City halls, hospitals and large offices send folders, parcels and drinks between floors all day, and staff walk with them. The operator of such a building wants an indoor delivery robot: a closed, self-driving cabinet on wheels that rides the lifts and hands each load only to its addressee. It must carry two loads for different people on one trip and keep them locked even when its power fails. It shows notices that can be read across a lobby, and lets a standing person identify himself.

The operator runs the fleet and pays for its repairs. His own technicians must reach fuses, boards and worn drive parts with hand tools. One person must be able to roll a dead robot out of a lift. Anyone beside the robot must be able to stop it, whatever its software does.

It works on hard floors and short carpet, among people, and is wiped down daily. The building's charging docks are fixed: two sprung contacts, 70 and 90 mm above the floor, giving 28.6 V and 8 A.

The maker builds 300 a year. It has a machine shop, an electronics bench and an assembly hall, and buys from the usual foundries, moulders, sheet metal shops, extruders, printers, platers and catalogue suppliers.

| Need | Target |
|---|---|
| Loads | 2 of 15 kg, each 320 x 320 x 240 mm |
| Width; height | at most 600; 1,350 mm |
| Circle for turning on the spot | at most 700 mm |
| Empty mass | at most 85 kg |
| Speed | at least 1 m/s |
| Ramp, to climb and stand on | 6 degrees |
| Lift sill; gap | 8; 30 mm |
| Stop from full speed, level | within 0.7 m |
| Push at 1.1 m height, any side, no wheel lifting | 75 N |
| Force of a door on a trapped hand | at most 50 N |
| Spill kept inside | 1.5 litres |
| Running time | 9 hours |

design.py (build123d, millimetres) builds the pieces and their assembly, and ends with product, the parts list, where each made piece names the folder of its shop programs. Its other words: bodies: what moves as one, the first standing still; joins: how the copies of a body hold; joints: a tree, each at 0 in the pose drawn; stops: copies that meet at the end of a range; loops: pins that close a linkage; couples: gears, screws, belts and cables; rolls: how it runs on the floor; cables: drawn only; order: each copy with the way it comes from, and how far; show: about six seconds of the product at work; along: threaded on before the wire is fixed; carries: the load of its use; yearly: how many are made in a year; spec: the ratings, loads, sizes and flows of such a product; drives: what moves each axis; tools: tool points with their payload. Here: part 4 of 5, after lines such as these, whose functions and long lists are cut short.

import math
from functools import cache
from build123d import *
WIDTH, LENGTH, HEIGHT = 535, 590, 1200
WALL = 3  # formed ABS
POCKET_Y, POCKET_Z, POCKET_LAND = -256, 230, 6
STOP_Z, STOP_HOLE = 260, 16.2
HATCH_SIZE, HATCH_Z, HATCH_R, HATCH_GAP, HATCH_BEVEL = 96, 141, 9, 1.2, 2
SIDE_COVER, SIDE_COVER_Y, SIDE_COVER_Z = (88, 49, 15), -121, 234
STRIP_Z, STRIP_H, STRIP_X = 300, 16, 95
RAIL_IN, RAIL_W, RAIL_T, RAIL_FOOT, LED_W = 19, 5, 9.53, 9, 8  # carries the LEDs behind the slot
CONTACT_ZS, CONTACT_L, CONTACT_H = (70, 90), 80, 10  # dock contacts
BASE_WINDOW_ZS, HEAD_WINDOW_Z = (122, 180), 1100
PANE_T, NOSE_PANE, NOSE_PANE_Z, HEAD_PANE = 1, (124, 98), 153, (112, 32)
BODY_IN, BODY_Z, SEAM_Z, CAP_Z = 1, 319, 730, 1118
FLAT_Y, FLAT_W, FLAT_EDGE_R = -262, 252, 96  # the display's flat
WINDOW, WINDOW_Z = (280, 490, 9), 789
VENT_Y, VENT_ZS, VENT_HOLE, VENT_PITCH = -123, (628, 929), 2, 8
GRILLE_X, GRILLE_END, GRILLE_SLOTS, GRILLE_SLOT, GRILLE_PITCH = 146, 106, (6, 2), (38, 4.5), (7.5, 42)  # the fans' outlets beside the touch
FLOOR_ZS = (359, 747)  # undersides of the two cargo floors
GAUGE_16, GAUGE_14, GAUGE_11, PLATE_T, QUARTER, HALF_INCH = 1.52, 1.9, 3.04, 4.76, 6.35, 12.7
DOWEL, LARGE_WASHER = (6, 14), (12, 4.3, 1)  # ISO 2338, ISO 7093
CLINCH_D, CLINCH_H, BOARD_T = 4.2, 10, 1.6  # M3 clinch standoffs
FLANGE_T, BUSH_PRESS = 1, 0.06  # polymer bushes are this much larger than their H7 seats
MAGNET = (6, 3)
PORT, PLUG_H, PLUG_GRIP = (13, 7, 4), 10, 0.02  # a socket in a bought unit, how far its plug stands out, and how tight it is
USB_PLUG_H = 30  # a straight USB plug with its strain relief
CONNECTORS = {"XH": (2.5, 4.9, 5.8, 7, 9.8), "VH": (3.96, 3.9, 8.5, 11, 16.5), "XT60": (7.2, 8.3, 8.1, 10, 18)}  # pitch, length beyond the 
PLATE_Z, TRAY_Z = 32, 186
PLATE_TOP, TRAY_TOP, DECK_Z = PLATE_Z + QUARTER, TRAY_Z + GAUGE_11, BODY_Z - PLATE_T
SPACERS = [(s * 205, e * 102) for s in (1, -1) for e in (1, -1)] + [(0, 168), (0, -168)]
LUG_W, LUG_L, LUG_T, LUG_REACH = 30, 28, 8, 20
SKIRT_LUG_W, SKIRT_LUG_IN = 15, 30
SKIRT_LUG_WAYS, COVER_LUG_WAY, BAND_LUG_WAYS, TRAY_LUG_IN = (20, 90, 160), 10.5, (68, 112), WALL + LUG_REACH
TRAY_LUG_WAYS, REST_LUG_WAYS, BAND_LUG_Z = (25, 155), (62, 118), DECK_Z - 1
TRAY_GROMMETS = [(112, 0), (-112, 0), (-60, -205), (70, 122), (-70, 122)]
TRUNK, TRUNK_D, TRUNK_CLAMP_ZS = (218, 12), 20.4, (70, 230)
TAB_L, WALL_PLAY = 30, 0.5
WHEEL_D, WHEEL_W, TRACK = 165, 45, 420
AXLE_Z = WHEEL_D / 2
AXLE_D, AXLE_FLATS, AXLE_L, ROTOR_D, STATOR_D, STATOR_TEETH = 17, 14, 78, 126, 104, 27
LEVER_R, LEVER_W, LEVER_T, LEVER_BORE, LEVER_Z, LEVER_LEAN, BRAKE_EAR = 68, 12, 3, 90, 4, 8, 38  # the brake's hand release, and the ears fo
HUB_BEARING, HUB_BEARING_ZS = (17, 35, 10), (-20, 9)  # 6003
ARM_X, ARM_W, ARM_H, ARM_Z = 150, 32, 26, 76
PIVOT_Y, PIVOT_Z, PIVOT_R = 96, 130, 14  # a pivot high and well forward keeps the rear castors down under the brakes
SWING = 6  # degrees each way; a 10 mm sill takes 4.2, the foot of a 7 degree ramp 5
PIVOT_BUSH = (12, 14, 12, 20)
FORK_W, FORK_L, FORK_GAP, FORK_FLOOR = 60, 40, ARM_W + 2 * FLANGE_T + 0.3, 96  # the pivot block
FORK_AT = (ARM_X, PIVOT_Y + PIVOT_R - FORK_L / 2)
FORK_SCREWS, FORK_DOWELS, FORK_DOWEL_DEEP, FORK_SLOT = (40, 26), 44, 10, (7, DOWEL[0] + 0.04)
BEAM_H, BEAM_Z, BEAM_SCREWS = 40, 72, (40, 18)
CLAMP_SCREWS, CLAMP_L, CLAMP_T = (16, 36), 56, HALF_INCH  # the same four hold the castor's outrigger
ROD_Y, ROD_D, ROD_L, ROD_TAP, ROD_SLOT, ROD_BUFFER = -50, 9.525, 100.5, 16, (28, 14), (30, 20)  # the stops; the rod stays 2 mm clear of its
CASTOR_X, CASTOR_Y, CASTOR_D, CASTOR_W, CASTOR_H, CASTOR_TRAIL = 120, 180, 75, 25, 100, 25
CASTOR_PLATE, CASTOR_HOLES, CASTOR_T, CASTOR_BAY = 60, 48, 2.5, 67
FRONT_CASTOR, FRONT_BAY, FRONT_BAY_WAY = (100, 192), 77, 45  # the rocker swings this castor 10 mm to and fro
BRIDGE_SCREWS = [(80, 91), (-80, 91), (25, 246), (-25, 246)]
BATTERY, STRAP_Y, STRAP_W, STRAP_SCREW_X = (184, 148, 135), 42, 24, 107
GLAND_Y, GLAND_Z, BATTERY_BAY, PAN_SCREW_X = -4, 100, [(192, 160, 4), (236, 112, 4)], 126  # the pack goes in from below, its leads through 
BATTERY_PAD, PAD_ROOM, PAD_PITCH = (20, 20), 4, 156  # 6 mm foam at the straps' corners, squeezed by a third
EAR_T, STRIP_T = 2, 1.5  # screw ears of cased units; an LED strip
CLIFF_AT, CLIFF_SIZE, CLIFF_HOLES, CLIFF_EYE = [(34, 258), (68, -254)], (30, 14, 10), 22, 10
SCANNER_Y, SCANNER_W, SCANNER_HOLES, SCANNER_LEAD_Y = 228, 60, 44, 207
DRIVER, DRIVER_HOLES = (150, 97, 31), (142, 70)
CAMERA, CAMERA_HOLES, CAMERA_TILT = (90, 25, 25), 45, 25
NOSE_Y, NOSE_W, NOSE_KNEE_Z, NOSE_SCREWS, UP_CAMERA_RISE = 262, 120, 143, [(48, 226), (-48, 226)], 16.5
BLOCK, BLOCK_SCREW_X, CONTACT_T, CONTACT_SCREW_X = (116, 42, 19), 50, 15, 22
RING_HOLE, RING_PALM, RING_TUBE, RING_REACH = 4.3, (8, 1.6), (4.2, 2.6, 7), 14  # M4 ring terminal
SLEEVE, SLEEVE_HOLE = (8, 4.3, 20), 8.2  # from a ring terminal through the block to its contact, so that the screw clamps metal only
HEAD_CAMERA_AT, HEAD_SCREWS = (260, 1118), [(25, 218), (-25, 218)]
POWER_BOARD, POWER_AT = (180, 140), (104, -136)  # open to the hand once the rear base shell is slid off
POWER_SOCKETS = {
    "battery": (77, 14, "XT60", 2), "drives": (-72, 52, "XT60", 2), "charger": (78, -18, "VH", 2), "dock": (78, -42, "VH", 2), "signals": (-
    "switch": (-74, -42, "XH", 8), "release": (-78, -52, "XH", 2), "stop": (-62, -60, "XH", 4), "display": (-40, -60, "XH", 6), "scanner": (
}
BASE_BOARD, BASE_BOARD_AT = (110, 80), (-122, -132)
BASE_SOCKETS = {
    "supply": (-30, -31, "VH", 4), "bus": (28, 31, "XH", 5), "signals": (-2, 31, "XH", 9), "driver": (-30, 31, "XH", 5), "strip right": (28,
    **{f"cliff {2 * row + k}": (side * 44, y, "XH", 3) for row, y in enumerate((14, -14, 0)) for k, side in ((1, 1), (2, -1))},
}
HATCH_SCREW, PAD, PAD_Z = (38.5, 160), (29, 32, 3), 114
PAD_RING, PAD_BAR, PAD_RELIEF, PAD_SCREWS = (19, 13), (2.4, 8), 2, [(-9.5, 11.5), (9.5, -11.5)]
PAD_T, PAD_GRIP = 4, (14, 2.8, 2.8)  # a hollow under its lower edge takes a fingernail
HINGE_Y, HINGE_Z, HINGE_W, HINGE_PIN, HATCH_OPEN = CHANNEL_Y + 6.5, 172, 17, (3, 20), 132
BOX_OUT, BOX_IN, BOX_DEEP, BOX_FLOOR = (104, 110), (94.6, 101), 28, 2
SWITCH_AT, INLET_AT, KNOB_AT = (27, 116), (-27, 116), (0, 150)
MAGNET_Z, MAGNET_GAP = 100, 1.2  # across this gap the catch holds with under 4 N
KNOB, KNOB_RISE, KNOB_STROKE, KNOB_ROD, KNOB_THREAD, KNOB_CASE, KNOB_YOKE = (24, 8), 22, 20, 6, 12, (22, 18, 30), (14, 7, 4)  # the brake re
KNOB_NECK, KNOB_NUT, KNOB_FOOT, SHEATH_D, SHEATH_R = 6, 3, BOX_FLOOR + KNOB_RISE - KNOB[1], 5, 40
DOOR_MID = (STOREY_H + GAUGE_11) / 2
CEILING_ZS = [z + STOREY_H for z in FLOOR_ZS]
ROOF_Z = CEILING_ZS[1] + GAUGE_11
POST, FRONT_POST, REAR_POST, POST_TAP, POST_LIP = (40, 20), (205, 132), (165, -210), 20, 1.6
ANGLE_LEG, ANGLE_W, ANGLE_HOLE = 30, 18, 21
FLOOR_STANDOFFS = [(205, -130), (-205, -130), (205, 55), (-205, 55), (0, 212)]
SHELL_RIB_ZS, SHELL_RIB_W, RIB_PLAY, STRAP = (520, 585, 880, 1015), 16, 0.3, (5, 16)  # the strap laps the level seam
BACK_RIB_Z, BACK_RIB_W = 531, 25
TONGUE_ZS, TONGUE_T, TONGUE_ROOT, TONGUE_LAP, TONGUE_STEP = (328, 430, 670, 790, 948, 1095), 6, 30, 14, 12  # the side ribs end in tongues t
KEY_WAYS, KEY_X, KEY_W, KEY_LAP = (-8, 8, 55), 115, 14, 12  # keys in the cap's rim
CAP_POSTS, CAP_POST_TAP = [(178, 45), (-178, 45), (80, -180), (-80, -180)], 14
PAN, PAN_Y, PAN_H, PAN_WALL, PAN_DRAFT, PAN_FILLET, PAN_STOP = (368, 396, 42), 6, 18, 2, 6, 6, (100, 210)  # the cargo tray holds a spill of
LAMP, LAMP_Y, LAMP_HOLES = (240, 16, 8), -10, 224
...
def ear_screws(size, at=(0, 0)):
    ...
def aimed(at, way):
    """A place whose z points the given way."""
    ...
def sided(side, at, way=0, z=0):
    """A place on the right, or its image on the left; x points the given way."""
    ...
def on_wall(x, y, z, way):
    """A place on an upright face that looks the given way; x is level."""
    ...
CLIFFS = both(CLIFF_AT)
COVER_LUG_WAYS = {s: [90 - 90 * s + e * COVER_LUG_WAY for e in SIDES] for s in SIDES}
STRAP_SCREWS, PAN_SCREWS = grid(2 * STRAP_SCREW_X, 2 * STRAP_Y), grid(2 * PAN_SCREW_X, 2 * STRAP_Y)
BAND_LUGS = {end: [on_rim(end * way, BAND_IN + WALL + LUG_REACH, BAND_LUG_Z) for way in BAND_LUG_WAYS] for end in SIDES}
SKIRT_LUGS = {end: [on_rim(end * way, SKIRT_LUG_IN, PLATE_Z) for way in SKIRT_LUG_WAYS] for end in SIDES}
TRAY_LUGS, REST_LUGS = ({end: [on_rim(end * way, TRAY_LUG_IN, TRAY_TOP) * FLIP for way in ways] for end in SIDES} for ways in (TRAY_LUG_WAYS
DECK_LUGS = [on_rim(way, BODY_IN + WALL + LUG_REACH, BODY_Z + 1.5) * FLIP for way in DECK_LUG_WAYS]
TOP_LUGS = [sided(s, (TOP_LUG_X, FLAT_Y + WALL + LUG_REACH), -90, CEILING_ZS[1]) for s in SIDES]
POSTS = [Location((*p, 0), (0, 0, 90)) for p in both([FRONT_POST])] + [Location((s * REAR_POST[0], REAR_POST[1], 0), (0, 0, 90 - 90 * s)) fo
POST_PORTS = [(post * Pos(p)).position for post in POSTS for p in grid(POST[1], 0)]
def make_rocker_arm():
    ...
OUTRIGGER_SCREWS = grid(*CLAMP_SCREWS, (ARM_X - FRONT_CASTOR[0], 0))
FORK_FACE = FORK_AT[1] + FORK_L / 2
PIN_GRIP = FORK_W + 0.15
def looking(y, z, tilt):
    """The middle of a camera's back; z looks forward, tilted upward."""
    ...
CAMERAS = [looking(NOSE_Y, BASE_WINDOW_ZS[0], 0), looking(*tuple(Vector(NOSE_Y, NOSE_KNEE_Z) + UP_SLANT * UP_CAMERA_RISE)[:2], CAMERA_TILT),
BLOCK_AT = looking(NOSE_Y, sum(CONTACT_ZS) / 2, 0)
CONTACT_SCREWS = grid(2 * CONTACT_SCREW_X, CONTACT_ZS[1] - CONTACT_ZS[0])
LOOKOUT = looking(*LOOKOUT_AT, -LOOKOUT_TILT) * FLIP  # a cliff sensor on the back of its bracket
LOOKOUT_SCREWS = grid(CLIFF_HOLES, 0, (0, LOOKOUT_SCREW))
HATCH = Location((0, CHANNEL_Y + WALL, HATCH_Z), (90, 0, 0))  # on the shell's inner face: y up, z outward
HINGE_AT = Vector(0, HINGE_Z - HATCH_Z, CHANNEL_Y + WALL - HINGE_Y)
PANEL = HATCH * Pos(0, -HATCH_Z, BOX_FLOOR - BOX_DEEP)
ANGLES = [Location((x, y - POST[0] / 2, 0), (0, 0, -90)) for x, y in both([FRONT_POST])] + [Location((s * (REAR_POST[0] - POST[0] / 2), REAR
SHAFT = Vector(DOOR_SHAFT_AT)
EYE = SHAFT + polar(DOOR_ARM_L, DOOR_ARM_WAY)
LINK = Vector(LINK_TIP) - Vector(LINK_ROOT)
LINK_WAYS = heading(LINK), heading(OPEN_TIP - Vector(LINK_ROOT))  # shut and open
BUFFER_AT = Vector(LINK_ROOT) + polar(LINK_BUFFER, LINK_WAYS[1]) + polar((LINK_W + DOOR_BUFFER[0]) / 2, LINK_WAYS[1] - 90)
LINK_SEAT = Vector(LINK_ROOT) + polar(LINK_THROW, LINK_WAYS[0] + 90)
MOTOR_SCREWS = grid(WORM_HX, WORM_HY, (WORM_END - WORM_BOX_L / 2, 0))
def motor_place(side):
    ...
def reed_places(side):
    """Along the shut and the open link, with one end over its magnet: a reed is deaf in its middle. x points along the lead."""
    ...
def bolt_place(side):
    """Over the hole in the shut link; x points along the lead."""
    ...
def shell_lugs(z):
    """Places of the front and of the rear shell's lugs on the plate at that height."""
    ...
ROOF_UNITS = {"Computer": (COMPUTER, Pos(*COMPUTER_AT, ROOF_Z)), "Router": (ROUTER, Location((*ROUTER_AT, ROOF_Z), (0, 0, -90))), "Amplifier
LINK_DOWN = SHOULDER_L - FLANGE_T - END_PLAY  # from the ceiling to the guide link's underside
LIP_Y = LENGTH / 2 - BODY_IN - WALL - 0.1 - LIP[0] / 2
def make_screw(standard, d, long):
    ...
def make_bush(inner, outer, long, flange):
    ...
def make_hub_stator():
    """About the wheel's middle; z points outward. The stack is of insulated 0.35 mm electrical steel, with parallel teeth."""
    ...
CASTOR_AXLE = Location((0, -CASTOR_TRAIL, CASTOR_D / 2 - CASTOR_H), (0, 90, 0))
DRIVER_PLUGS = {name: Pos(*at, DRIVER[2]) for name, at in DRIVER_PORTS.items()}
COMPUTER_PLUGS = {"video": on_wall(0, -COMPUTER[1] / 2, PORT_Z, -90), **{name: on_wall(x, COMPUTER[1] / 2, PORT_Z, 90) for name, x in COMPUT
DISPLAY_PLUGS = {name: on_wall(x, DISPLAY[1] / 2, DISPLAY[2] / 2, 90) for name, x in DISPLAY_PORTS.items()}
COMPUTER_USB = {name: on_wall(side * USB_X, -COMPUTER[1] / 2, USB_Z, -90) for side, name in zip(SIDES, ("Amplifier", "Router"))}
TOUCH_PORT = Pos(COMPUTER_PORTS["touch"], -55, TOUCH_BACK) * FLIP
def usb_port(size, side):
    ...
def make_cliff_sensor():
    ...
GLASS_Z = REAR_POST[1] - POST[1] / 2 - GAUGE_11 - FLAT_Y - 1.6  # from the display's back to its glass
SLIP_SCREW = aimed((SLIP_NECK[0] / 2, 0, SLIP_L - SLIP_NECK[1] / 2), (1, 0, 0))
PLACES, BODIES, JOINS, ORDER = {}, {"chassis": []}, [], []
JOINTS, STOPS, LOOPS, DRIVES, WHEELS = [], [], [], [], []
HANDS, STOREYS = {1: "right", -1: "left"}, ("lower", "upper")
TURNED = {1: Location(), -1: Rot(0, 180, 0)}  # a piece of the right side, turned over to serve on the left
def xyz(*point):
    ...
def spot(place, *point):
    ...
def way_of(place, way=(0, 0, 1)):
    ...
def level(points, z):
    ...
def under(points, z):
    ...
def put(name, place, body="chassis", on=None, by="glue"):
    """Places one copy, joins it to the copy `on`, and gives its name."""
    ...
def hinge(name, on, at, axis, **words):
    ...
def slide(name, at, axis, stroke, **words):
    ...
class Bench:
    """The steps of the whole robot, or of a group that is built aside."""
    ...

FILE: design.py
def fit_castor(bench, name, at, carrier, thick, screw):
    swivel, wheel = name + " swivel", name + " castor"
    parts = bench.bring([put("Castor plate", at, carrier), put("Castor fork", at, swivel), put("Castor wheel", at * CASTOR_AXLE, wheel)], (0, 0, -1))
    bench.screw(screw, [at * p for p in under(grid(CASTOR_HOLES, CASTOR_HOLES), -CASTOR_T)], body=carrier)
    bench.fit("Lock nut M6", *[at * p for p in level(grid(CASTOR_HOLES, CASTOR_HOLES), thick)], body=carrier)
    hinge(swivel, carrier, at.position, (0, 0, 1))
    hinge(wheel, swivel, (at * CASTOR_AXLE).position, (-1, 0, 0))
    WHEELS.append([wheel, parts[2]])


def fit_rear_castors(main):
    bench = Bench("rear castors")
    bench.fit("Castor bridge", Rot(0, 0, 180))
    for side, hand in HANDS.items():
        fit_castor(bench, "rear " + hand, Pos(side * CASTOR_X, -CASTOR_Y, CASTOR_H), "chassis", PLATE_T, "M6x16")
    main.take(bench, (0, 0, 1), 120)
    main.screw("M6x12", level([(x, -y) for x, y in BRIDGE_SCREWS], PLATE_TOP + PLATE_T))


def brake_place(side):
    return on_wall(side * (TRACK / 2 - WHEEL_W / 2 - 0.2), 0, AXLE_Z, 90 + 90 * side)


def lever_place(side):
    return brake_place(side) * Location((0, 0, LEVER_Z), (0, 0, side * LEVER_LEAN))


LEVER_RATIO = math.degrees(1 / LEVER_R)


def fit_drive(main, side):
    swing, wheel = f"{HANDS[side]} suspension", f"{HANDS[side]} wheel"
    bench, pivot, rod_at = Bench(f"{HANDS[side]} drive"), Vector(side * ARM_X, PIVOT_Y, PIVOT_Z), (side * ARM_X, ROD_Y)
    hinge(swing, "chassis", pivot, (-1, 0, 0), range=[-SWING, SWING], holds_by="load")
    hub = Plane((side * TRACK / 2, 0, AXLE_Z), (0, side, 0), (side, 0, 0)).location
    arm = bench.one("Rocker arm", Pos(pivot.X, 0), body=swing)
    bench.fit("Pivot bush", *[aimed(pivot + Vector(s * ARM_W / 2, 0), (s, 0, 0)) for s in SIDES], body=swing, on=arm, by="press")
    stator, rotor, tyre = put("Hub stator", hub, swing), put("Hub rotor", hub, wheel), put("Tyre", hub, wheel)
    inside = [put("Hub winding", hub * turn, swing) for turn in (Location(), FLIP)] + [put("Hub bearing", hub * Pos(0, 0, z), swing) for z in HUB_BEARING_ZS]
    inside += [put("Hub magnets", hub, wheel), put("Hub encoder", hub * Pos(0, 0, 2), swing), put("Hub brake", brake_place(side), swing)]
    inside += [put("Brake lever", lever_place(side), lever := f"{HANDS[side]} brake lever")]
    bench.bring([stator, rotor, tyre, *inside], (0, 0, -1), 120)
    clamp = Pos(pivot.X, 0, AXLE_Z - AXLE_FLATS / 2)
    bench.fit("Axle clamp", clamp, way=(0, 0, -1), travel=100, body=swing)
    bench.fit("Cap screw M6x25", *[clamp * p for p in under(grid(*CLAMP_SCREWS), -CLAMP_T)], body=swing)
    castor, outrigger = Bench(f"{HANDS[side]} outrigger"), sided(side, FRONT_CASTOR, z=CASTOR_H)
    castor.fit("Castor outrigger", outrigger, body=swing)
    fit_castor(castor, "front " + HANDS[side], Pos(outrigger.position), swing, QUARTER, "M6x20")
    bench.take(castor, (0, 0, -1), 60)
    bench.screw("M6x20", [outrigger * p for p in under(OUTRIGGER_SCREWS, 0)], body=swing)
    bench.fit("Pivot block", Pos(pivot.X, 0), way=(0, 0, -1), travel=160)
    pin = aimed(pivot - Vector(side * FORK_W / 2, 0), (side, 0, 0))
    shaft = bench.one("Pivot pin", pin, way=(0, 0, -1), travel=80)
    bench.fit("Retaining clip", pin * Pos(0, 0, PIN_GRIP), way=(-1, 0, 0), on=shaft, by="snap")

    foot = (pivot.X, FORK_AT[1])
    main.fit("Dowel", *level(grid(FORK_DOWELS, 0, foot), PLATE_Z), on="Bottom plate-1", by="press")
    rod = main.one("Stop rod", Pos(*rod_at, PLATE_TOP))
    main.screw("M5x16", under([rod_at], PLATE_Z))
    droop = main.one("Rocker buffer", Pos(*rod_at, PLATE_TOP), travel=150, on=rod, by="press")
    main.take(bench, (0, 0, 1), 200)
    main.screw("M6x16", under(grid(*FORK_SCREWS, foot), PLATE_Z))
    bump = main.one("Rocker buffer", Pos(*rod_at, PLATE_TOP + ROD_L - ROD_BUFFER[1]), travel=60, on=rod, by="press")
    main.fit("Stop disc", Pos(*rod_at, PLATE_TOP + ROD_L))
    main.screw("M5x12", level([rod_at], PLATE_TOP + ROD_L + GAUGE_11))

    hinge(lever, swing, lever_place(side).position, (1, 0, 0), range=[0, round(KNOB_STROKE * LEVER_RATIO)])
    hinge(wheel, swing, hub.position, (-1, 0, 0))
    STOPS.extend({"joint": swing, "at": at, "between": [arm, buffer]} for at, buffer in ((-SWING, droop), (SWING, bump)))
    DRIVES.append({"joint": wheel, "by": [stator, rotor], "rated": 7, "peak": 15, "speed": 834, "brake": True})
    WHEELS.append([wheel, tyre])


def fit_chassis(main):
    main.fit("Bottom plate", Pos(0, 0, PLATE_Z))
    main.fit("Cliff sensor", *level(CLIFFS, PLATE_TOP))
    main.screw("M3x6", level([p for at in CLIFFS for p in grid(CLIFF_HOLES, 0, at)], PLATE_TOP + EAR_T))
    fit_rear_castors(main)
    for side in SIDES:
        fit_drive(main, side)
    beam = on_wall(0, FORK_FACE, BEAM_Z, 90)
    main.fit("Cross beam", beam, way=(1, 0, 0), travel=WIDTH)
    main.screw("M6x16", [beam * p for p in level(both(grid(*BEAM_SCREWS, (ARM_X, 0))), PLATE_T)])
    main.fit("Lower spacer", *level(SPACERS, PLATE_TOP), travel=150)
    main.screw("M6x16", under(SPACERS, PLATE_Z))


def fit_battery(main):
    """Strapped to its tray, it goes in and comes out from below, with the robot on a stand."""
    bench, seat = Bench("battery on its tray"), Pos(0, 0, PLATE_Z)
    bench.clinch(bench.one("Battery tray", seat * Pos(0, 0, -GAUGE_14)), under(STRAP_SCREWS, PLATE_Z - GAUGE_14))
    bench.fit("Battery", seat, travel=60)
    for end, name in zip(SIDES, ("front strap", "rear strap")):
        padded, place = Bench(name), seat * Pos(0, end * STRAP_Y)
        padded.fit("Battery pad", *[place * p for p in level(grid(PAD_PITCH, 0), BATTERY[2] + PAD_ROOM)], way=(0, 0, -1), on=padded.one("Battery strap", place))
        bench.take(padded, (0, 0, 1), 150)
    bench.screw("M4x6", level(STRAP_SCREWS, PLATE_Z + GAUGE_16))
    main.take(bench, (0, 0, -1), 160)
    main.screw("M5x8", under(PAN_SCREWS, PLATE_Z - GAUGE_14))


def fit_board(bench, name, size, at, outlets, plate, z):
    """With its sockets, on clinch standoffs in the plate whose underside is at z; then the leads' plugs go in."""
    card, plugs = Bench(f"{name} on {plate}".lower()), []
    laminate = card.one(name, Pos(*at, z + CLINCH_H))
    for x, y, family, pins in outlets.values():
        place = Pos(at[0] + x, at[1] + y, z + CLINCH_H + BOARD_T)
        plugs.append((f"Plug {family} {pins}", place, card.one(f"Socket {family} {pins}", place, on=laminate, by="solder")))
    bench.fit("Clinch standoff", *level(board_screws(size, at), z), way=(0, 0, -1), on=plate, by="press")  # clinched
    bench.take(card, (0, 0, 1), 40)
    bench.screw("M3x6", level(board_screws(size, at), z + CLINCH_H + BOARD_T))
    for plug, place, socket in plugs:
        bench.fit(plug, place, on=socket, by="press")  # held by its contacts' springs, XH and VH by a latch too


def fit_camera(bench, place):
    camera = bench.one("Depth camera", place)
    bench.screw("M3x6", [place * p for p in under(grid(CAMERA_HOLES, 0), -GAUGE_14)])
    bench.plug_in(camera, [place * FLIP])


TERMINALS = [looking(NOSE_Y, z, 0) * Pos(-CONTACT_SCREW_X, 0, BLOCK[2] - SLEEVE[2]) * FLIP for z in CONTACT_ZS]


def nose():
    block, bench = Bench("dock contacts"), Bench("nose")
    block.fit("Contact block", BLOCK_AT)
    block.fit("Dock contact", *[looking(NOSE_Y + BLOCK[2], z, 0) for z in CONTACT_ZS])
    block.screw("M4x25", [BLOCK_AT * p for p in under(CONTACT_SCREWS[:2], 0)])
    block.fit("Contact sleeve", *[place * Pos(0, 0, -SLEEVE[2]) for place in TERMINALS])
    block.fit("Ring terminal", *TERMINALS)
    block.screw("M4x30", [place * Pos(0, 0, RING_PALM[1]) for place in TERMINALS])
    bench.clinch(bench.one("Nose bracket", Location()), under(NOSE_SCREWS, TRAY_Z - GAUGE_14) + [BLOCK_AT * p for p in under(grid(2 * BLOCK_SCREW_X, 0), -GAUGE_14)])
    bench.take(block, (0, 1, 0), 40)
    bench.screw("M4x25", [BLOCK_AT * p for p in level(grid(2 * BLOCK_SCREW_X, 0), BLOCK[2])])
    for camera in CAMERAS[:2]:
        fit_camera(bench, camera)
    return bench


def electronics():
    bench = Bench("electronics")
    tray = bench.one("Electronics tray", Pos(0, 0, TRAY_Z))
    bench.clinch(tray, under(grid(*DRIVER_HOLES), TRAY_Z) + level(both([rim(0, TRAY_LUG_IN)]), TRAY_TOP))
    fit_board(bench, "Power board", POWER_BOARD, POWER_AT, POWER_SOCKETS, tray, TRAY_Z)
    fit_board(bench, "Base board", BASE_BOARD, BASE_BOARD_AT, BASE_SOCKETS, tray, TRAY_Z)
    bench.fit("Grommet", *level(TRAY_GROMMETS, TRAY_Z), on=tray, by="snap")
    driver = bench.one("Servo driver", Pos(0, 0, TRAY_TOP))
    bench.screw("M4x10", level(grid(*DRIVER_HOLES), TRAY_TOP + 3))
    bench.plug_in(driver, [Pos(0, 0, TRAY_TOP) * place for place in DRIVER_PLUGS.values()])
    bench.fit("Laser scanner", Pos(0, SCANNER_Y, TRAY_TOP))
    bench.screw("M3x8", under(grid(SCANNER_HOLES, SCANNER_HOLES, (0, SCANNER_Y)), TRAY_Z))
    bench.fit("Shell angle", *SHELL_ANGLES[1], *SHELL_ANGLES[-1], way=(0, 0, -1))
    bench.screw("M5x8", level(ANGLE_SCREWS, TRAY_TOP))
    bench.take(nose(), (0, 0, -1), 40)
    bench.screw("M4x8", level(NOSE_SCREWS, TRAY_TOP))
    return bench


def fit_lugs(bench, shell, name, places):
    for place in places:
        block = bench.one(name, place, way=(-1, 0, 0), on=shell)
        bench.fit("Insert", place, way=(0, 0, -1), travel=10, on=block, by="press")  # knurled, and set hot


def fit_pinned_lugs(bench, shell, name, places):
    blocks = bench.fit(name, *places, way=(-1, 0, 0), on=shell)
    for block, place in zip(blocks, places):
        bench.fit("Dowel", place * Pos(0, 0, -LUG_T), travel=10, on=block)
    return blocks


def fit_wheel_cover(main, side):
    bench, top = Bench(f"{HANDS[side]} wheel cover"), on_rim(90 - 90 * side, TRAY_LUG_IN, TRAY_Z)
    cover, skirt = bench.one("Wheel cover", Rot(0, 0, 90 - 90 * side)), [on_rim(way, SKIRT_LUG_IN, PLATE_Z) for way in COVER_LUG_WAYS[side]]
    bench.fit("Side lug", top, way=(-1, 0, 0), on=cover)
    bench.fit("Skirt lug", *skirt, way=(-1, 0, 0), on=cover)
    main.take(bench, (side, 0, 0), 80)
    seats = [place * Pos(0, 0, -LUG_T) * FLIP for place in (top, *skirt)]
    main.fit("Large washer", *seats)
    main.screw("M4x16", [seat * Pos(0, 0, LARGE_WASHER[2]) for seat in seats])


SWITCH, INLET, STOP = PANEL * Pos(SWITCH_AT), PANEL * Pos(*INLET_AT, -BOX_FLOOR), Location((0, POCKET_Y, STOP_Z), (90, 0, 0))
RELEASE = PANEL * Pos(*KNOB_AT, -BOX_FLOOR)


def fit_brake_release(bench):
    """Pulled, the knob latches, lifts both brakes without any power, and opens the stop circuit: the robot then rolls by hand."""
    control = bench.bring([put("Release case", RELEASE), put("Release rod", RELEASE, "brake release")], (0, 1, 0))
    bench.fit("Release nut", RELEASE * Pos(0, 0, BOX_FLOOR))
    bench.fit("Release knob", RELEASE, body="brake release")
    slide("brake release", RELEASE.position, (0, -1, 0), KNOB_STROKE, holds_by=control, after={"hatch": 110})


CATCH = HATCH * Pos(0, MAGNET_Z - HATCH_Z, -MAGNET[1])


def fit_controls(rear, shell):
    bench = Bench("switch box")
    box = bench.one("Switch box", HATCH, on=shell)
    bench.fit("Magnet", CATCH * Pos(0, 0, -MAGNET[1] - MAGNET_GAP), on=box)
    switch = bench.bring([put("Main switch housing", SWITCH, on=box, by="snap"), put("Main switch rocker", SWITCH, "main switch")], (0, -1, 0))
    socket = put("Charging socket shell", INLET)
    bench.bring([socket, put("Charging socket insert", INLET, on=socket, by="crimp"), put("Charging socket pins", INLET)], (0, 1, 0))  # the insert comes fixed in its shell
    bench.fit("Charging socket nut", INLET)
    fit_brake_release(bench)
    bench.fit("Hatch knuckle", *[HATCH * Pos(s * HATCH_SCREW[0], HINGE_AT.Y) for s in SIDES], body="hatch")
    bench.fit("Hinge pin", *[HATCH * aimed(HINGE_AT + Vector(s * (BOX_OUT[0] / 2 - HINGE_PIN[1]), 0), (s, 0, 0)) for s in SIDES], on=box)
    rear.take(bench, (0, 1, 0), 300)
    button = rear.bring([put("Stop button body", STOP), put("Stop button head", STOP, "stop button")], (0, -1, 0))
    rear.fit("Stop button nut", STOP * Pos(0, 0, STOP_PANEL - WALL), way=(0, 0, -1))
    rear.fit("Stop button contacts", STOP, way=(0, 0, -1))

    hinge("main switch", "chassis", spot(SWITCH, 0, 0, ROCKER_RIM / 2), (0, 0, 1), range=[0, 2 * ROCKER_TILT], holds_by=switch)
    slide("stop button", STOP.position, (0, 1, 0), STOP_TRAVEL, holds_by=button)


def fit_hatch(main):
    """The flap is screwed to its knuckles once the rear shell is fast."""
    lid = Bench("hatch flap")
    flap = lid.one("Hatch", HATCH, body="hatch")
    lid.fit("Hatch pad", pad := HATCH * Pos(0, PAD_Z - HATCH_Z, WALL), body="hatch")
    lid.fit("Pad screw", *[pad * p for p in level(PAD_SCREWS, PAD_T)], body="hatch")
    lid.fit("Magnet", CATCH, way=(0, 0, -1), body="hatch", on=flap)
    main.take(lid, (0, -1, 0), 30)
    main.fit("Hatch screw", *[HATCH * Pos(s * HATCH_SCREW[0], HATCH_SCREW[1] - HATCH_Z, WALL) for s in SIDES], body="hatch")
    hinge("hatch", "chassis", (0, HINGE_Y, HINGE_Z), (-1, 0, 0), range=[0, HATCH_OPEN], holds_by="hand")  # two magnets keep it shut; open, it is held up
    STOPS.extend([{"joint": "hatch", "at": 0, "between": [flap, "Switch box-1"]}, {"joint": "hatch", "at": HATCH_OPEN, "between": [flap, "Rear base shell-1"]}])


def fit_side_cover(rear, shell, side):
    place, frame, lid = Pos(0, 0, SIDE_COVER_Z) * TURNED[side], Bench(f"{HANDS[side]} side cover seat"), Bench(f"{HANDS[side]} side cover")
    seat, cover = frame.one("Side cover seat", place * SIDE_SEAT_AT, on=shell), lid.one("Side cover", place)
    for at in SIDE_MAGNETS:
        catch = frame.one("Magnet", place * at * Pos(0, 0, MAGNET[1]), way=(0, 0, -1), on=seat)
        JOINS.append([lid.one("Magnet", place * at, on=cover), catch, "magnet"])
    rear.take(frame, (-side, 0, 0), 60)
    rear.take(lid, (side, 0, 0), 60)


def fit_pane(bench, shell, name, size, radius, z):
    place = Location(END_CENTRE + Vector(0, 0, z), (0, 0, 90 - math.degrees(size[0] / radius) / 2))
    bench.fit(name, place, way=(-1, 0, 0), on=shell)


RAIL_Z = BAND_LUG_Z - LUG_T - 0.05 - RAIL_T / 2


def fit_base_shell(main, end):
    """It slides on and off level while the robot stands: four lugs ride on the electronics tray, and seven dowels run into slots in the plates.
    Two screws keep it home; those of the rear shell lie behind the hatch."""
    name = "Front base shell" if end > 0 else "Rear base shell"
    bench = Bench(name.lower())
    shell = bench.one(name, Location())
    for side, block in zip(SIDES, fit_pinned_lugs(bench, shell, "Corner lug", BAND_LUGS[end])):
        light, turn = Bench(f"{HANDS[side]} light of {name.lower()}"), Rot(0, 0, 90 - 90 * end) * TURNED[side * end]
        rail = light.one("Light rail", Pos(0, 0, RAIL_Z) * turn, on=shell)
        light.fit("Light strip", Pos(0, 0, RAIL_Z) * turn, way=(1, 1, 0), on=rail)
        bench.take(light, (-side, -end, 0), 60)
        JOINS.append([rail, block, "glue"])
        bench.fit("Light diffuser", Pos(0, 0, STRIP_Z) * turn, way=(1, 1, 0), on=shell)
    fit_pinned_lugs(bench, shell, "Skirt lug", SKIRT_LUGS[end])
    fit_pinned_lugs(bench, shell, "Corner lug", TRAY_LUGS[end])
    bench.fit("Corner lug", *REST_LUGS[end], way=(-1, 0, 0), on=shell)
    if end > 0:
        fit_pane(bench, shell, "Nose pane", NOSE_PANE, NOSE_PANE_R, NOSE_PANE_Z)
    else:
        for side in SIDES:
            fit_side_cover(bench, shell, side)
        fit_controls(bench, shell)
    main.take(bench, (0, end, 0), 320)
    main.fit("Security screw", *SHELL_SCREWS[end], travel=60)
    if end < 0:
        fit_hatch(main)


def fit_standoffs(bench, name, z, thick):
    """On the plate whose underside is at z; they carry the next cargo floor."""
    bench.fit(name, *level(FLOOR_STANDOFFS, z + thick))
    bench.screw("M5x10", under(FLOOR_STANDOFFS, z))


def fit_base(main):
    fit_chassis(main)
    main.take(electronics(), (0, 0, 1), 160)
    main.fit("Stud", *level(SPACERS, TRAY_TOP + 11))
    main.fit("Upper spacer", *level(SPACERS, TRAY_TOP))
    for side in SIDES:
        fit_wheel_cover(main, side)
    main.fit("Scanner baffle", Pos(0, 0, TRAY_TOP + WALL_PLAY / 2))
    frame = Bench("deck and posts")
    deck = frame.one("Deck", Pos(0, 0, DECK_Z))
    frame.fit("Deck grommet", *level(both([TRUNK]), DECK_Z), on=deck, by="snap")
    frame.fit("Post", *[Pos(0, 0, BODY_Z) * post for post in POSTS])
    frame.screw("M6x20", under(POST_PORTS, DECK_Z))
    fit_standoffs(frame, "Short standoff", DECK_Z, PLATE_T)
    main.take(frame, (0, 0, 1), 40)
    main.screw("M6x16", level(SPACERS, BODY_Z))
    fit_battery(main)
    for end in SIDES:
        fit_base_shell(main, end)


def fit_slot_nuts(main, screws):
    """Hammer nuts behind screws that clamp sheet to a post; their spring leaves keep them where they are put."""
    places = [Plane(spot(place, 0, 0, -GAUGE_11 - POST_LIP), (0, 0, 1), way_of(place)).location for place in screws]
    for z in sorted({round(place.position.Z) for place in places}):
        main.fit("Hammer nut", *[place for place in places if round(place.position.Z) == z], way=(1, 0, 0), travel=round(ROOF_Z) - z + 20)


def door_names(storey, side):
    return [f"{STOREYS[storey]} {HANDS[side]} {part}" for part in ("door", "leaf", "link")]


def bolt_name(storey, side):
    return f"{STOREYS[storey]} {HANDS[side]} bolt"

def door(storey, side):
    """Shaft, arm, slip coupling and the leaf's carrier, ready to stand in the floor's bush.
    The coupling slips at 2.8 N m, between the motor's 2 and the gears' 3.5: a hand moves an unbolted leaf at any angle, with or without power."""
    arm, leaf, link = door_names(storey, side)
    bench, panel, middle = Bench(arm), Bench(leaf), FLOOR_ZS[storey] + DOOR_MID
    hub = sided(side, SHAFT, OUTWARD, middle)
    bench.fit("Door shaft", hub * Pos(0, 0, SHAFT_Z - DOOR_MID), body=arm)
    bench.fit("Door arm", hub if side > 0 else hub * FLIP, travel=250, body=arm)
    bench.screw("M4x12", [hub * aimed((DOOR_HUB_R - 1, 0, s * DOOR_SCREW_Z), (1, 0, 0)) for s in SIDES], body=arm)
    shoulder = hub * Pos(0, 0, SHAFT_Z + SHAFT_L - DOOR_MID)
    case, _ = bench.bring([put("Slip case", shoulder, arm), put("Slip hub", shoulder, arm)])
    bench.fit("Spring pin", shoulder * Location((SLIP_BOSS[0] / 2, 0, SPIGOT[1] / 2), (0, -90, 0)), way=(0, 0, -1), body=arm, on=case, by="press")
    stile = panel.one("Leaf stile", on_wall(side * STILE_AT[0], RIB_BACK_Y, middle + STILE_AT[1], -90), body=leaf)
    seats = [aimed((side * EYE.X, EYE.Y, middle + s * DOOR_ARM_H / 2), (0, 0, s)) for s in SIDES] + [sided(side, LINK_TIP, z=CEILING_ZS[storey] - LINK_DOWN) * FLIP]
    for seat in seats:
        bush = seat * Pos(0, 0, SHIM[2] + END_PLAY + FLANGE_T)
        rib = panel.one("Leaf rib", Pos(0, 0, spot(bush, 0, 0, RIB_T / 2).Z) * TURNED[side], way=(0, 1, 0), body=leaf, on=stile)
        panel.fit("Door bush", bush * FLIP, travel=20, body=leaf, on=rib, by="press")
    bench.fit("Shim ring", *seats[:2], body=arm)
    bench.take(panel, (0, 1, 0), 60)
    bench.fit("Shoulder screw", *[seat * Pos(0, 0, SHIM[2]) for seat in seats[:2]], body=arm)
    hinge(arm, "chassis", hub.position, (0, 0, -side), range=[0, DOOR_OPEN], after={bolt_name(storey, side): BOLT_STROKE})
    hinge(leaf, arm, (side * EYE.X, EYE.Y, middle), (0, 0, side))
    hinge(link, "chassis", sided(side, LINK_ROOT, z=CEILING_ZS[storey] - SHOULDER_L / 2).position, (0, 0, -side))
    LOOPS.append({"between": [leaf, link], "at": xyz(spot(seats[2], 0, 0, SHOULDER_L / 2)), "axis": [0, 0, 1]})
    return bench


def fit_bolt(bench, place, name):
    """A spring keeps the bolt in the guide link, with or without power; the coil draws it while the door is open.
    With the cap off, the upper bolts lift by their knobs; the lower ones then lift through the upper floor. A hook between the leaves draws them open."""
    lock = bench.bring([put("Bolt case", place), put("Bolt", place, name)])
    bench.screw("M3x6", [place * p for p in level(grid(BOLT_EARS, 0), 3)])
    slide(name, place.position, (0, 0, 1), BOLT_STROKE)
    DRIVES.append({"joint": name, "by": lock, "rated": 1, "peak": 1, "speed": 60})


USB_LINKS = {name: (ROOF_UNITS["Computer"][1] * port, ROOF_UNITS[name][1] * usb_port(ROOF_UNITS[name][0], 1)) for name, port in COMPUTER_USB.items()}
SPEAKER_PORT = ROOF_UNITS["Amplifier"][1] * usb_port(AMPLIFIER, -1)


def fit_roof(bench):
    """What the top plate carries under the cap."""
    for name, (size, place) in ROOF_UNITS.items():
        bench.fit(name, place)
        bench.screw("M3x5", [place * p for p in level(ear_screws(size), EAR_T)])
    bench.plug_in("Computer-1", [ROOF_UNITS["Computer"][1] * port for port in COMPUTER_PLUGS.values()])
    for name, ports in USB_LINKS.items():
        for case, port in zip(("Computer", name), ports):
            bench.fit("USB plug", port, travel=10, on=case + "-1", by="press")  # held by its springs
    bench.fit("Head camera bracket", Location())
    bench.screw("M3x5", level(HEAD_SCREWS, ROOF_Z + GAUGE_14))
    fit_camera(bench, CAMERAS[2])
    for hand, place in zip(HANDS.values(), LOOKOUTS):
        lookout = Bench(hand + " lookout")
        lookout.fit("Lookout bracket", place)
        lookout.fit("Cliff sensor", place * LOOKOUT)
        lookout.screw("M3x5", [place * LOOKOUT * p for p in level(grid(CLIFF_HOLES, 0), EAR_T)])
        bench.take(lookout, (0, 0, 1), 60)
        bench.screw("M3x5", [place * p for p in level(LOOKOUT_SCREWS, GAUGE_14)])
    desk = Bench("touch screen on its stand")
    desk.clinch(desk.one("Screen stand", Location()), level(both(STAND_SCREWS), ROOF_Z + GAUGE_11))
    desk.plug_in(screen := desk.one("Touch screen", TOUCH), [TOUCH * TOUCH_PORT])
    desk.fit("Screen gasket", TOUCH, on=screen)
    desk.screw("M4x8", [TOUCH * p for p in under(grid(TOUCH_VESA, TOUCH_VESA), TOUCH_BACK - GAUGE_11)])
    bench.take(desk, (0, 0, 1), 100)
    bench.screw("M4x10", under(both(STAND_SCREWS), CEILING_ZS[1]))
    bench.fit("Cap post", *level(CAP_POSTS, ROOF_Z))
    bench.screw("M5x12", under(CAP_POSTS, CEILING_ZS[1]))


def ceiling(storey):
    """A compartment's top plate with the drives, guide links, bolts, end switches, lamp and board of its doors."""
    bench, z = Bench(STOREYS[storey] + " ceiling"), CEILING_ZS[storey]
    plate, top = bench.one(("Middle plate", "Top plate")[storey], Pos(0, 0, z)), Pos(0, 0, z + GAUGE_11)
    lid = Bench(STOREYS[storey] + " board lid")
    fit_board(lid, "Door board", DOOR_BOARD, DOOR_BOARD_AT, DOOR_SOCKETS, lid.one("Board lid", Pos(*DOOR_BOARD_AT, z - GAUGE_11)), z - GAUGE_11)
    bench.take(lid, (0, 0, -1), 40)
    bench.screw("M3x6", under(grid(*LID_SCREWS, DOOR_BOARD_AT), z - GAUGE_11))
    bench.fit("Grommet", *level(both([TRUNK]), z), on=plate, by="snap")
    bench.fit("Lamp", Pos(0, LAMP_Y, z), way=(0, 0, -1))
    bench.screw("M3x6", under(grid(LAMP_HOLES, 0, (0, LAMP_Y)), z - 3))
    for side in SIDES:
        arm, _, link = door_names(storey, side)
        motor, root = top * motor_place(side), sided(side, LINK_ROOT, heading(LINK), z - LINK_DOWN)
        drive = [put("Door gearbox", motor), put("Gearbox shaft", top * sided(side, SHAFT, OUTWARD) * FLIP, arm)]
        bench.bring([*drive, put("Door motor", motor), put("Door motor tags", motor)])
        bench.screw("M4x8", [motor * p for p in level(MOTOR_SCREWS, GAUGE_11)])
        DRIVES.append({"joint": arm, "by": drive, "rated": 2, "peak": 2, "speed": 48})  # the motor gives 3.5; its board limits it, so that a leaf pinches with under 40 N
        fit_bolt(bench, top * bolt_place(side), bolt_name(storey, side))
        bench.fit("Door buffer", buffer := sided(side, BUFFER_AT, z=z) * FLIP)
        bench.screw("M3x6", [buffer * Pos(0, 0, 3)])
        bench.fit("Reed switch", *[top * reed for reed in reed_places(side)])
        bench.screw("M3x6", [top * reed * Pos(0, REED_HOLE_Y, 3) for reed in reed_places(side)])
        guide = Bench(link)
        bar = guide.one("Guide link", root, body=link)
        guide.fit("Link bush", root * FLIP, body=link, on=bar, by="press")
        guide.fit("Magnet", root * Pos(LINK_MAGNET, 0, LINK_T - MAGNET[1]), body=link, on=bar)
        bench.take(guide, (0, 0, -1), 30)
        bench.fit("Link pin", sided(side, LINK_ROOT, LINK_WAYS[0] + 90, z) * FLIP)
        bench.fit("Large washer", seat := top * sided(side, LINK_SEAT))
        bench.screw("M4x10", [seat * Pos(0, 0, LARGE_WASHER[2])])
    if storey:
        fit_roof(bench)
    else:
        fit_standoffs(bench, "Long standoff", z, GAUGE_11)
    return bench


SCREEN = Location((0, REAR_POST[1] - POST[1] / 2 - GAUGE_11, WINDOW_Z), (90, 0, 0))  # the display's back


def fit_display(main):
    bench, screws = Bench("display"), [SCREEN * Pos(p) for p in grid(*DISPLAY_SCREWS)]
    case, _ = bench.bring([put("Display case", SCREEN), put("Display panel", SCREEN * Pos(0, 0, GLASS_Z))])
    bench.fit("Display plate", SCREEN * Pos(0, 0, -GAUGE_11), way=(0, 0, -1))
    bench.screw("M4x10", [SCREEN * p for p in under(grid(VESA, VESA), -GAUGE_11)])
    bench.plug_in(case, [SCREEN * place for place in DISPLAY_PLUGS.values()])
    fit_slot_nuts(main, screws)
    main.take(bench, (0, -1, 0), 100)
    main.screw("M5x12", screws)


def fit_storey(main, storey):
    z = FLOOR_ZS[storey]
    clear = round(ROOF_Z - z) + 20
    bench = Bench(STOREYS[storey] + " floor")
    floor = bench.one("Cargo floor", Pos(0, 0, z))
    bench.fit("Grommet", *level(both([TRUNK]), z), on=floor, by="snap")
    bench.fit("Shaft bush", *level(both([SHAFT]), z + GAUGE_11), on=floor, by="press")
    bench.fit("Door buffer", *level(both([PAN_STOP]), z + GAUGE_11))
    bench.screw("M3x6", level(both([PAN_STOP]), z + GAUGE_11 + 3))
    main.take(bench, (0, 0, 1), clear)
    main.screw("M5x10", level(FLOOR_STANDOFFS, z + GAUGE_11))
    if storey:
        fit_display(main)
    else:
        angles = [Pos(0, 0, CEILING_ZS[0]) * angle for angle in ANGLES]
        fit_slot_nuts(main, screws := [angle * aimed((GAUGE_11, 0, -ANGLE_HOLE), (1, 0, 0)) for angle in angles])
        main.fit("Plate angle", *angles, way=(1, 0, 0))
        main.screw("M5x12", screws)
    liner = main.one("Liner", Pos(0, 0, z + GAUGE_11 + WALL_PLAY / 2), travel=clear)
    main.fit("Trunk clamp", *[sided(side, TRUNK, z=z + rise) for side in SIDES for rise in TRUNK_CLAMP_ZS], way=(1, 0, 0), on=liner)
    main.fit("Cargo tray", Pos(0, PAN_Y, z + GAUGE_11), travel=clear, on=floor, by="rests")
    for side in SIDES:
        main.take(door(storey, side), (0, 0, 1), clear)
    main.take(ceiling(storey), (0, 0, 1), clear)
    if storey:
        main.screw("M6x16", level(POST_PORTS, ROOF_Z))
    else:
        main.screw("M5x16", [angle * Pos(ANGLE_HOLE, 0, -GAUGE_11) * FLIP for angle in angles])
        main.fit("Lock nut M5", *[angle * Pos(ANGLE_HOLE, 0, GAUGE_11) for angle in angles])
    for side in SIDES:
        (arm, _, link), tip = door_names(storey, side), sided(side, LINK_TIP, z=CEILING_ZS[storey] - LINK_DOWN) * FLIP
        main.fit("Set screw", sided(side, SHAFT, OUTWARD, z + SHAFT_Z + SHAFT_L) * SLIP_SCREW, travel=15, body=arm)
        main.fit("Shim ring", tip, way=(0, side, 0), body=link)
        main.fit("Shoulder screw", tip * Pos(0, 0, SHIM[2]), body=link)


def fit_panel(main, end):
    """The front or the rear half of the white body. It slides on level, and its tongues interlock with those of the other half."""
    half, lugs = "front" if end > 0 else "rear", []
    bench = Bench(half + " panel")
    shells = [bench.one(f"Lower {half} shell", Location())]
    straps = bench.fit(half.capitalize() + " seam strap", *[Pos(0, 0, SEAM_Z) * TURNED[s] for s in {1, end}], way=(0, -end, 0), travel=320, on=shells[0])
    shells += bench.fit(f"Upper {half} shell", Location())
    JOINS.extend([shells[1], strap, "glue"] for strap in straps)
    for shell, floor_z, ceiling_z in zip(shells, FLOOR_ZS, CEILING_ZS):
        own = [Pos(0, 0, floor_z) * p for p in shell_lugs(floor_z)[end < 0]] + [Pos(0, 0, ceiling_z + GAUGE_11) * p * FLIP for p in shell_lugs(ceiling_z)[end < 0]]
        fit_lugs(bench, shell, "Corner lug" if end > 0 else "Side lug", own)
        lugs += own
    step = TONGUE_STEP if end > 0 else 0
    for z in (z + step for z in TONGUE_ZS):
        lean = heading(Vector(RIB_T, dish(0, z - RIB_T / 2) - dish(0, z + RIB_T / 2)))
        seats = [Location((0, 0, z), (0, 0, 90 - 90 * s)) * Location((SEAM_X - dish(0, z), 0, 0), (0, lean, 0)) * Rot(90 + 90 * s * end, 0, 0) for s in SIDES]
        bench.fit("Seam tongue", *seats, way=(-1, 0, 0), on=shells[z > SEAM_Z])
    for z in SHELL_RIB_ZS:
        bench.fit(half.capitalize() + " rib", *[Pos(0, 0, z + step) * TURNED[s] for s in SIDES], way=(-1, -end, 0), on=shells[z > SEAM_Z])
    if end > 0:
        fit_pane(bench, shells[1], "Head pane", HEAD_PANE, HEAD_PANE_R, HEAD_WINDOW_Z)
    else:
        bench.fit("Back rib", Pos(0, 0, BACK_RIB_Z), way=(0, 1, 0), on=shells[0])
        fit_pinned_lugs(bench, shells[0], "Side lug", DECK_LUGS)
        fit_lugs(bench, shells[1], "Side lug", TOP_LUGS)
        for side in SIDES:
            fit_speaker(bench, shells[1], side)
    main.take(bench, (0, end, 0), 320)
    main.screw("M4x10", [place * Pos(0, 0, GAUGE_11) for place in lugs])


def fit_body(main):
    for end in SIDES[::-1]:
        fit_panel(main, end)
    main.screw("M4x10", [place * Pos(0, 0, GAUGE_11) for place in TOP_LUGS])
    main.plug_in("Amplifier-1", [SPEAKER_PORT])


def fit_cap(main):
    """It goes on after the shells and comes off first, by four tamper-resistant screws with sealing heads in its roof"""
    bench = Bench("cap")
    cap = bench.one("Cap", Location())
    keys = [sided(s, at, way, CAP_Z) for s in SIDES for at, way in [*((rim(way), way) for way in KEY_WAYS), ((KEY_X, FLAT_Y - BODY_IN), -90)]]
    bench.fit("Cap key", *[key * Rot(90, 0, 0) for key in keys], way=(0, -1, 0), on=cap)
    for side in SIDES:
        fit_fan(bench, cap, side)
    main.take(bench, (0, 0, 1), 120)
    main.fit("Security screw", *level(CAP_POSTS, HEIGHT))


def fit_leaves(main):
    """The ribs' steps set each leaf sideways and in height, and carry it while the cement sets."""
    for storey, z in enumerate(FLOOR_ZS):
        for side in SIDES:
            body = door_names(storey, side)[1]
            bench, place = Bench(body + " skin"), Pos(0, 0, z + DOOR_MID) * TURNED[side]
            leaf = bench.one("Door leaf", place, body=body)
            edge = place * Plane.YZ.offset(LIP_X).location * Pos(LIP_Y, 0)
            bench.fit("Door seal", edge, way=(0, 0, -1), body=body, on=bench.one("Leaf lip", edge, way=(-1, 0, 0), body=body, on=leaf))
            main.take(bench, (0, 1, 0), 100)
            JOINS.extend([leaf, copy, "glue"] for copy in BODIES[body] if copy.startswith("Leaf rib"))


def fan_place(side):
    """The fans draw 20 m3/h up past the display and over the computer, and blow it out of the cap: 85 W warm it by 13 K."""
    return TROUGH * Location((side * GRILLE_X, -TROUGH_L, -TROUGH_WALL), (0, 0, -90 * side)) * TURNED[-1]


def speaker_place(side):
    return vent(side, VENT_ZS[1]) * Location((0, 0, -SEAT_DEEP - 0.8), (0, 0, 90 + 90 * side))


def fit_fan(bench, shell, side):
    name, place = f"{HANDS[side]} fan", fan_place(side)
    bench.fit("Fan trough", TROUGH * Pos(side * GRILLE_X, 0), way=(0, 0, -1), on=shell)
    bench.bring([put("Fan frame", place), put("Fan rotor", place, name), put("Fan leads", place)], way_of(place), 40)
    bench.fit("Fan screw", *[place * p for p in level(grid(FAN_P, FAN_P), FAN_T)])
    hinge(name, "chassis", place.position, way_of(place))


def fit_speaker(bench, shell, side):
    place = speaker_place(side)
    bench.fit("Speaker seat", vent(side, VENT_ZS[1]), way=(0, 0, -1), on=shell)
    bench.bring([put("Speaker " + part, place) for part in ("frame", "magnet", "cone", "terminals")], way_of(place, (0, 0, -1)), 40)
    bench.fit("Speaker screw", *[place * p for p in under(grid(SPEAKER_PITCH, SPEAKER_PITCH), 0)])


def lay_out():
    main = Bench()
    fit_base(main)
    for storey in range(len(STOREYS)):
        fit_storey(main, storey)
    fit_body(main)
    fit_cap(main)
    fit_leaves(main)


# ---------------------------------------------------------------- Harness
# Leads to a shell, the cap or a board lid are cut 250 mm longer than drawn, and the spare is tied in a loop

CABLES = []


def swept(d, corners, radius=0):
    """Points and directions of a cable that turns each corner on a radius of over three diameters."""
    points = [Vector(p) for p in corners]
    ways = [(b - a).normalized() for a, b in zip(points, points[1:])]
    through = [(points[0], ways[0])]
    for p, u, v in zip(points[1:], ways, ways[1:]):
        leg = max(3.25 * d, radius) * math.tan(math.radians(u.get_angle(v)) / 2)
        through += [(p - u * leg, u), (p + v * leg, v)] if leg > 0.5 else [(p, (u + v).normalized())]
    return [["chassis", xyz(p), xyz(way)] for p, way in [*through, (points[-1], ways[-1])]]


def cable(d, colour, *corners, first=()):
    CABLES.append({"d": d, "finish": colour + " plastic", "through": [*first, *swept(d, corners)]})


def pair(d, route):
    """A red and a black wire; `route` gives the corners of each from its side."""
    for s, colour in zip(SIDES, ("red", "black")):
        cable(d, colour, *route(s))


def upright(at, *zs, off=(0, 0)):
    return [(at[0] + off[0], at[1] + off[1], z) for z in zs]


def into_socket(board_at, socket, plate_z, z, pin=0):
    """Down from height z to the plug in a board's socket; `pin` counts from its middle."""
    x, y, family, _ = socket
    return upright(board_at, z, plate_z + CLINCH_H + BOARD_T + CONNECTORS[family][-1], off=(x + pin * CONNECTORS[family][0], y))


def into_port(place, run, across=0):
    """Straight from `run` away to the plug in a bought unit."""
    return [spot(place, across, 0, z) for z in (run, PLUG_H)]


def power(name, z, pin=0):
    return into_socket(POWER_AT, POWER_SOCKETS[name], TRAY_Z, z, pin)


def controller(name, z, pin=0):
    return into_socket(BASE_BOARD_AT, BASE_SOCKETS[name], TRAY_Z, z, pin)


def door_socket(z, name, rise, pin=0):
    return into_socket(DOOR_BOARD_AT, DOOR_SOCKETS[name], z - GAUGE_11, z + rise, pin)


def driver_port(name, z, across=0):
    return into_port(Pos(0, 0, TRAY_TOP) * DRIVER_PLUGS[name], z - TRAY_TOP - DRIVER[2], across)


def computer_port(name):
    return into_port(ROOF_UNITS["Computer"][1] * COMPUTER_PLUGS[name], 60 - 0.6 * abs(COMPUTER_PLUGS[name].position.X))


def display_port(name, z):
    return into_port(SCREEN * DISPLAY_PLUGS[name], z - WINDOW_Z - DISPLAY[1] / 2)


def wire_base():
    """Each lead crosses the electronics bay at a height of its own."""
    rear, right, left = TRAY_GROMMETS[2:]
    gland = PLATE_Z + GLAND_Z
    pair(4.5, lambda s: [(BATTERY[0] / 2 + 4, GLAND_Y + 2.5 * s, gland), *upright(TRAY_GROMMETS[0], gland, 240 + 3 * s, off=(0, GLAND_Y + 2.5 * s)), *power("battery", 240 + 3 * s, s / 2)])
    pair(4.5, lambda s: power("drives", 248, s / 2)[::-1] + driver_port("supply", 248, 3 * s))
    cable(5, "orange", *power("controller", 233)[::-1], *controller("supply", 233))
    cable(5, "grey", *power("signals", 230)[::-1], *controller("signals", 230))
    cable(4, "purple", *controller("driver", 246)[::-1], *driver_port("bus", 246))
    for k, (x, z) in enumerate(grid(STOP_BLOCK_W, STOP_BLOCK_L - 1.6 * STOP_TERM_W)):
        cable(1.6, "yellow", *[spot(STOP, x, z, -STOP_DEEP - STOP_TERM_L - run) for run in (0, 14 - x / 2)], *power("stop", STOP_Z + z, k - 1.5))
    tab = lambda s, run: spot(SWITCH, *ROCKER_TABS[s > 0], -ROCKER_DEPTH - ROCKER_TAB_L - run)
    pair(1.6, lambda s: [tab(s, 0), tab(s, 16 + s), *upright(rear, 124, 222 + s, off=(9, s - 2)), *power("switch", 222 + s, s / 2 - 3)])
    lug = lambda s, run: spot(RELEASE, -KNOB_CASE[0] / 2 - run, 0, s - 0.8 * KNOB_CASE[2])
    pair(1.6, lambda s: [lug(s, 0), lug(s, 12), *upright(rear, 166 + s, 216 + s, off=(5 - s, -8)), *power("release", 216 + s, s / 2)])
    pin = lambda s, run: spot(INLET, s * GX_PC / 2, 0, -GX_BACK - GX_CUP - run)
    pair(2.8, lambda s: [pin(s, 0), pin(s, 44 + 2 * s), *upright(rear, INLET_AT[1], 242 + 2 * s, off=(0, 6 + 2 * s)), *power("charger", 242 + 2 * s, s / 2)])
    ring = lambda s, run, back=RING_TUBE[0] / 2: spot(TERMINALS[s > 0], RING_REACH + run, 0, back)
    pair(2.8, lambda s: [ring(s, 0), ring(s, 16), *upright(xyz(ring(s, 16, 24 - 2 * s)), CONTACT_ZS[s > 0], 133 + 2 * s), *upright(left, 133 + 2 * s, 260 + 2 * s, off=(-6, 1.6 * s)), *power("dock", 260 + 2 * s, s / 2)])
    cable(4, "orange", *upright((-3.5, SCANNER_LEAD_Y), TRAY_TOP, 158), *upright(left, 158, 254, off=(2, -7)), *power("scanner", 254))
    for k, (at, hole, off, low) in enumerate(zip(CLIFFS, (right, left, rear, rear), ((9, -3), (5, 6), (-1, -7), (-7, -4)), (108, 108, 132, 120))):
        rise = [*upright(at, 59), *upright((at[0] / 2, 215), 59, low)] if at[1] > 0 else upright(at, low)  # the front leads pass under the dock contacts
        cable(3, "grey", *upright(at, PLATE_TOP + CLIFF_SIZE[2]), *rise, *upright(hole, low, 238, off=off), *controller(f"cliff {k + 1}", 238))
    for side, hand in HANDS.items():
        hole, axle_end, swing = TRAY_GROMMETS[side < 0], side * (TRACK / 2 - AXLE_L), f"{hand} suspension"
        slack = [[swing, [axle_end + side * run, 0, AXLE_Z], [-side, 0, 0]] for run in (10, 0)] + [[swing, [axle_end - side * 22, 24, AXLE_Z], [0, 1, 0]]]
        cable(6, "black", (hole[0], 28, 150), *upright(hole, 150, 251, off=(0, 6)), *driver_port(side, 251), first=slack)
        for k, colour in enumerate(("red", "black", "white"), -1):
            pad = lambda way, down: on_rim(90 - side * (90 - way), RAIL_IN - STRIP_T, RAIL_Z - LED_W / 2 - down).position
            cable(1.6, colour, pad(-5 - k / 3, 0), pad(-5 - k / 3, 8), *controller("strip " + hand, 292 + 2 * k, k - 2))
            cable(1.6, colour, *[pad(end * (2 + k / 3), down) for end, down in ((-1, 0), (-1, 12 + 2 * k), (1, 12 + 2 * k), (1, 0))])


def lay_brake_cables():
    """Bowden cables from the release knob; the free bow of each takes up its rocker's swing."""
    for side, hand in HANDS.items():
        tip, yoke = spot(lever_place(side), side * LEVER_W / 2, LEVER_R, 0), spot(RELEASE, side * KNOB_YOKE[0] / 4, 0, -KNOB_CASE[2])
        ear, across = spot(brake_place(side), side * BRAKE_EAR, LEVER_R, LEVER_Z), yoke.Y + SHEATH_R + 3
        bends = swept(SHEATH_D, [ear, (ear.X, across, ear.Z), (yoke.X, across, yoke.Z), yoke], SHEATH_R)[1:-1]
        lever, sheath, knob = ([body, xyz(at), [0, -1, 0]] for body, at in ((f"{hand} brake lever", tip), (f"{hand} suspension", ear), ("brake release", yoke)))
        CABLES.append({"d": SHEATH_D, "finish": "black plastic", "through": [lever, sheath, *bends, knob]})


def wire_trunks():
    """The computer's and the display's supplies go up the left side; data and the doors' bus go up the right."""
    supplies, right, top, (lower, upper) = (-TRUNK[0], TRUNK[1]), TRAY_GROMMETS[3], ROOF_Z + PORT_Z, CEILING_ZS
    cable(5, "orange", *power("computer", 280)[::-1], *upright(supplies, 280, top, off=(6, 3)), *computer_port("supply"))
    cable(4, "orange", *power("display", 272)[::-1], *upright(supplies, 272, top + 10, off=(4, -6)), (DISPLAY_PORTS["supply"], -70, top + 10), *display_port("supply", top + 10))
    cable(5, "green", *upright((3.5, SCANNER_LEAD_Y), TRAY_TOP, 158), *upright(right, 158, 286, off=(-6, -4)), *upright(TRUNK, 286, top, off=(0, 7.5)), *computer_port("scanner"))
    for k, (camera, run, off) in enumerate(zip(CAMERAS, (40, 30), ((2, -7), (-2, 6)))):
        behind, end = into_port(camera * FLIP, run)
        cable(4, "blue", end, behind, *upright(right, behind.Z, 274 + 6 * k, off=off), *upright(TRUNK, 274 + 6 * k, top, off=(0, -7.5 * k)), *computer_port(f"camera {k + 1}"))
    cable(4, "purple", *controller("bus", 269)[::-1], *upright(TRUNK, 269, lower + 22, off=(-6, 0)), *door_socket(lower, "bus in", 36))
    cable(4, "purple", *door_socket(lower, "bus out", 35.6)[::-1], (50, 14, lower + 35), *upright(TRUNK, lower + 27, upper + 27, off=(-5, 0)), *door_socket(upper, "bus in", 36))
    cable(4, "purple", *door_socket(upper, "bus out", top - upper)[::-1], *computer_port("bus"))
    for number, side, place in zip((5, 6), SIDES, LOOKOUTS):
        lead, trunk = [spot(place * LOOKOUT, 0, 0, CLIFF_SIZE[2] + run) for run in (0, 7)], (side * TRUNK[0], TRUNK[1])
        cable(3, "grey", *lead, *upright(trunk, lead[1].Z, 264, off=(5.5 * side, 5.5)), *controller(f"cliff {number}", 264))

def wire_body():
    cable(4, "blue", *into_port(CAMERAS[2] * FLIP, 20)[::-1], (-25, 60, ROOF_Z + 42), *computer_port("head camera"))
    cable(5, "black", *into_port(TOUCH * TOUCH_PORT, 30)[::-1], *computer_port("touch"))
    cable(6, "black", computer_port("video")[-1], *display_port("video", ROOF_Z + PORT_Z))
    for ports in USB_LINKS.values():
        a, b = (spot(port, 0, 0, USB_PLUG_H) for port in ports)
        cable(4, "blue", a, (a.X, USB_LOOP_Y, a.Z), (b.X, USB_LOOP_Y, b.Z), b)
    for z in CEILING_ZS:
        top = Pos(0, 0, z + GAUGE_11)
        cable(3, "white", *upright((0, LAMP_Y), z + 5, z + 33), *door_socket(z, "lamp", 33))
        for side in SIDES:
            motor, back = top * motor_place(side), WORM_END - WORM_BOX_L - WORM_MOTOR_L
            pair(1.6, lambda s: [spot(motor, back - run, s * 0.33 * WORM_MOTOR, -WORM_BOX_H / 2) for run in (8, 16)] + door_socket(z, f"motor {side}", 30, s / 2 - 1))
            for name, reed in zip(("shut", "open"), reed_places(side)):
                cable(2.4, "grey", *[spot(top * reed, REED[0] / 2 + run, 0, REED[2] / 2 + rise) for run, rise in ((0, 0), (5, 0), (18, 15))], *door_socket(z, f"{name} {side}", 34))
            cable(3, "brown", *[spot(top * bolt_place(side), BOLT_CASE[0] / 2 + run, 0, BOLT_CASE[2] - 4) for run in (0, 90)], *door_socket(z, f"bolt {side}", 42))
    for side in SIDES:
        z, trunk = CEILING_ZS[1], (side * TRUNK[0], TRUNK[1])
        lead = lambda s, run: spot(fan_place(side), s * FAN_WIRE / 2, -FAN_S / 2 - 12 - run, FAN_WIRE / 2)
        pair(FAN_WIRE, lambda s: [lead(s, 0), lead(s, 10 - s * side), *door_socket(z, f"fan {side}", 50 + s, s / 2)])
        tag = lambda s, run: spot(speaker_place(side), 3 * s, 0.8 - SPEAKER_CUT / 2 - run, -SPEAKER_TRAY - 1.25)
        pair(1.6, lambda s: [tag(s, 0), tag(s, 14 + s), *upright(trunk, z - 60 + s, ROOF_Z + 14 + s, off=(7 * side, s)), *into_port(SPEAKER_PORT, 60 + s, s - 3 * side)])


lay_out()
wire_base()
lay_brake_cables()
wire_trunks()
wire_body()

if __name__ == "__main__":
    cliff_sensor = make_cliff_sensor()
    screw_m3x6 = make_screw("ISO7380", 3, 6)
    rocker_arm = make_rocker_arm()
    pivot_bush = make_bush(*PIVOT_BUSH)
    hub_stator = make_hub_stator()
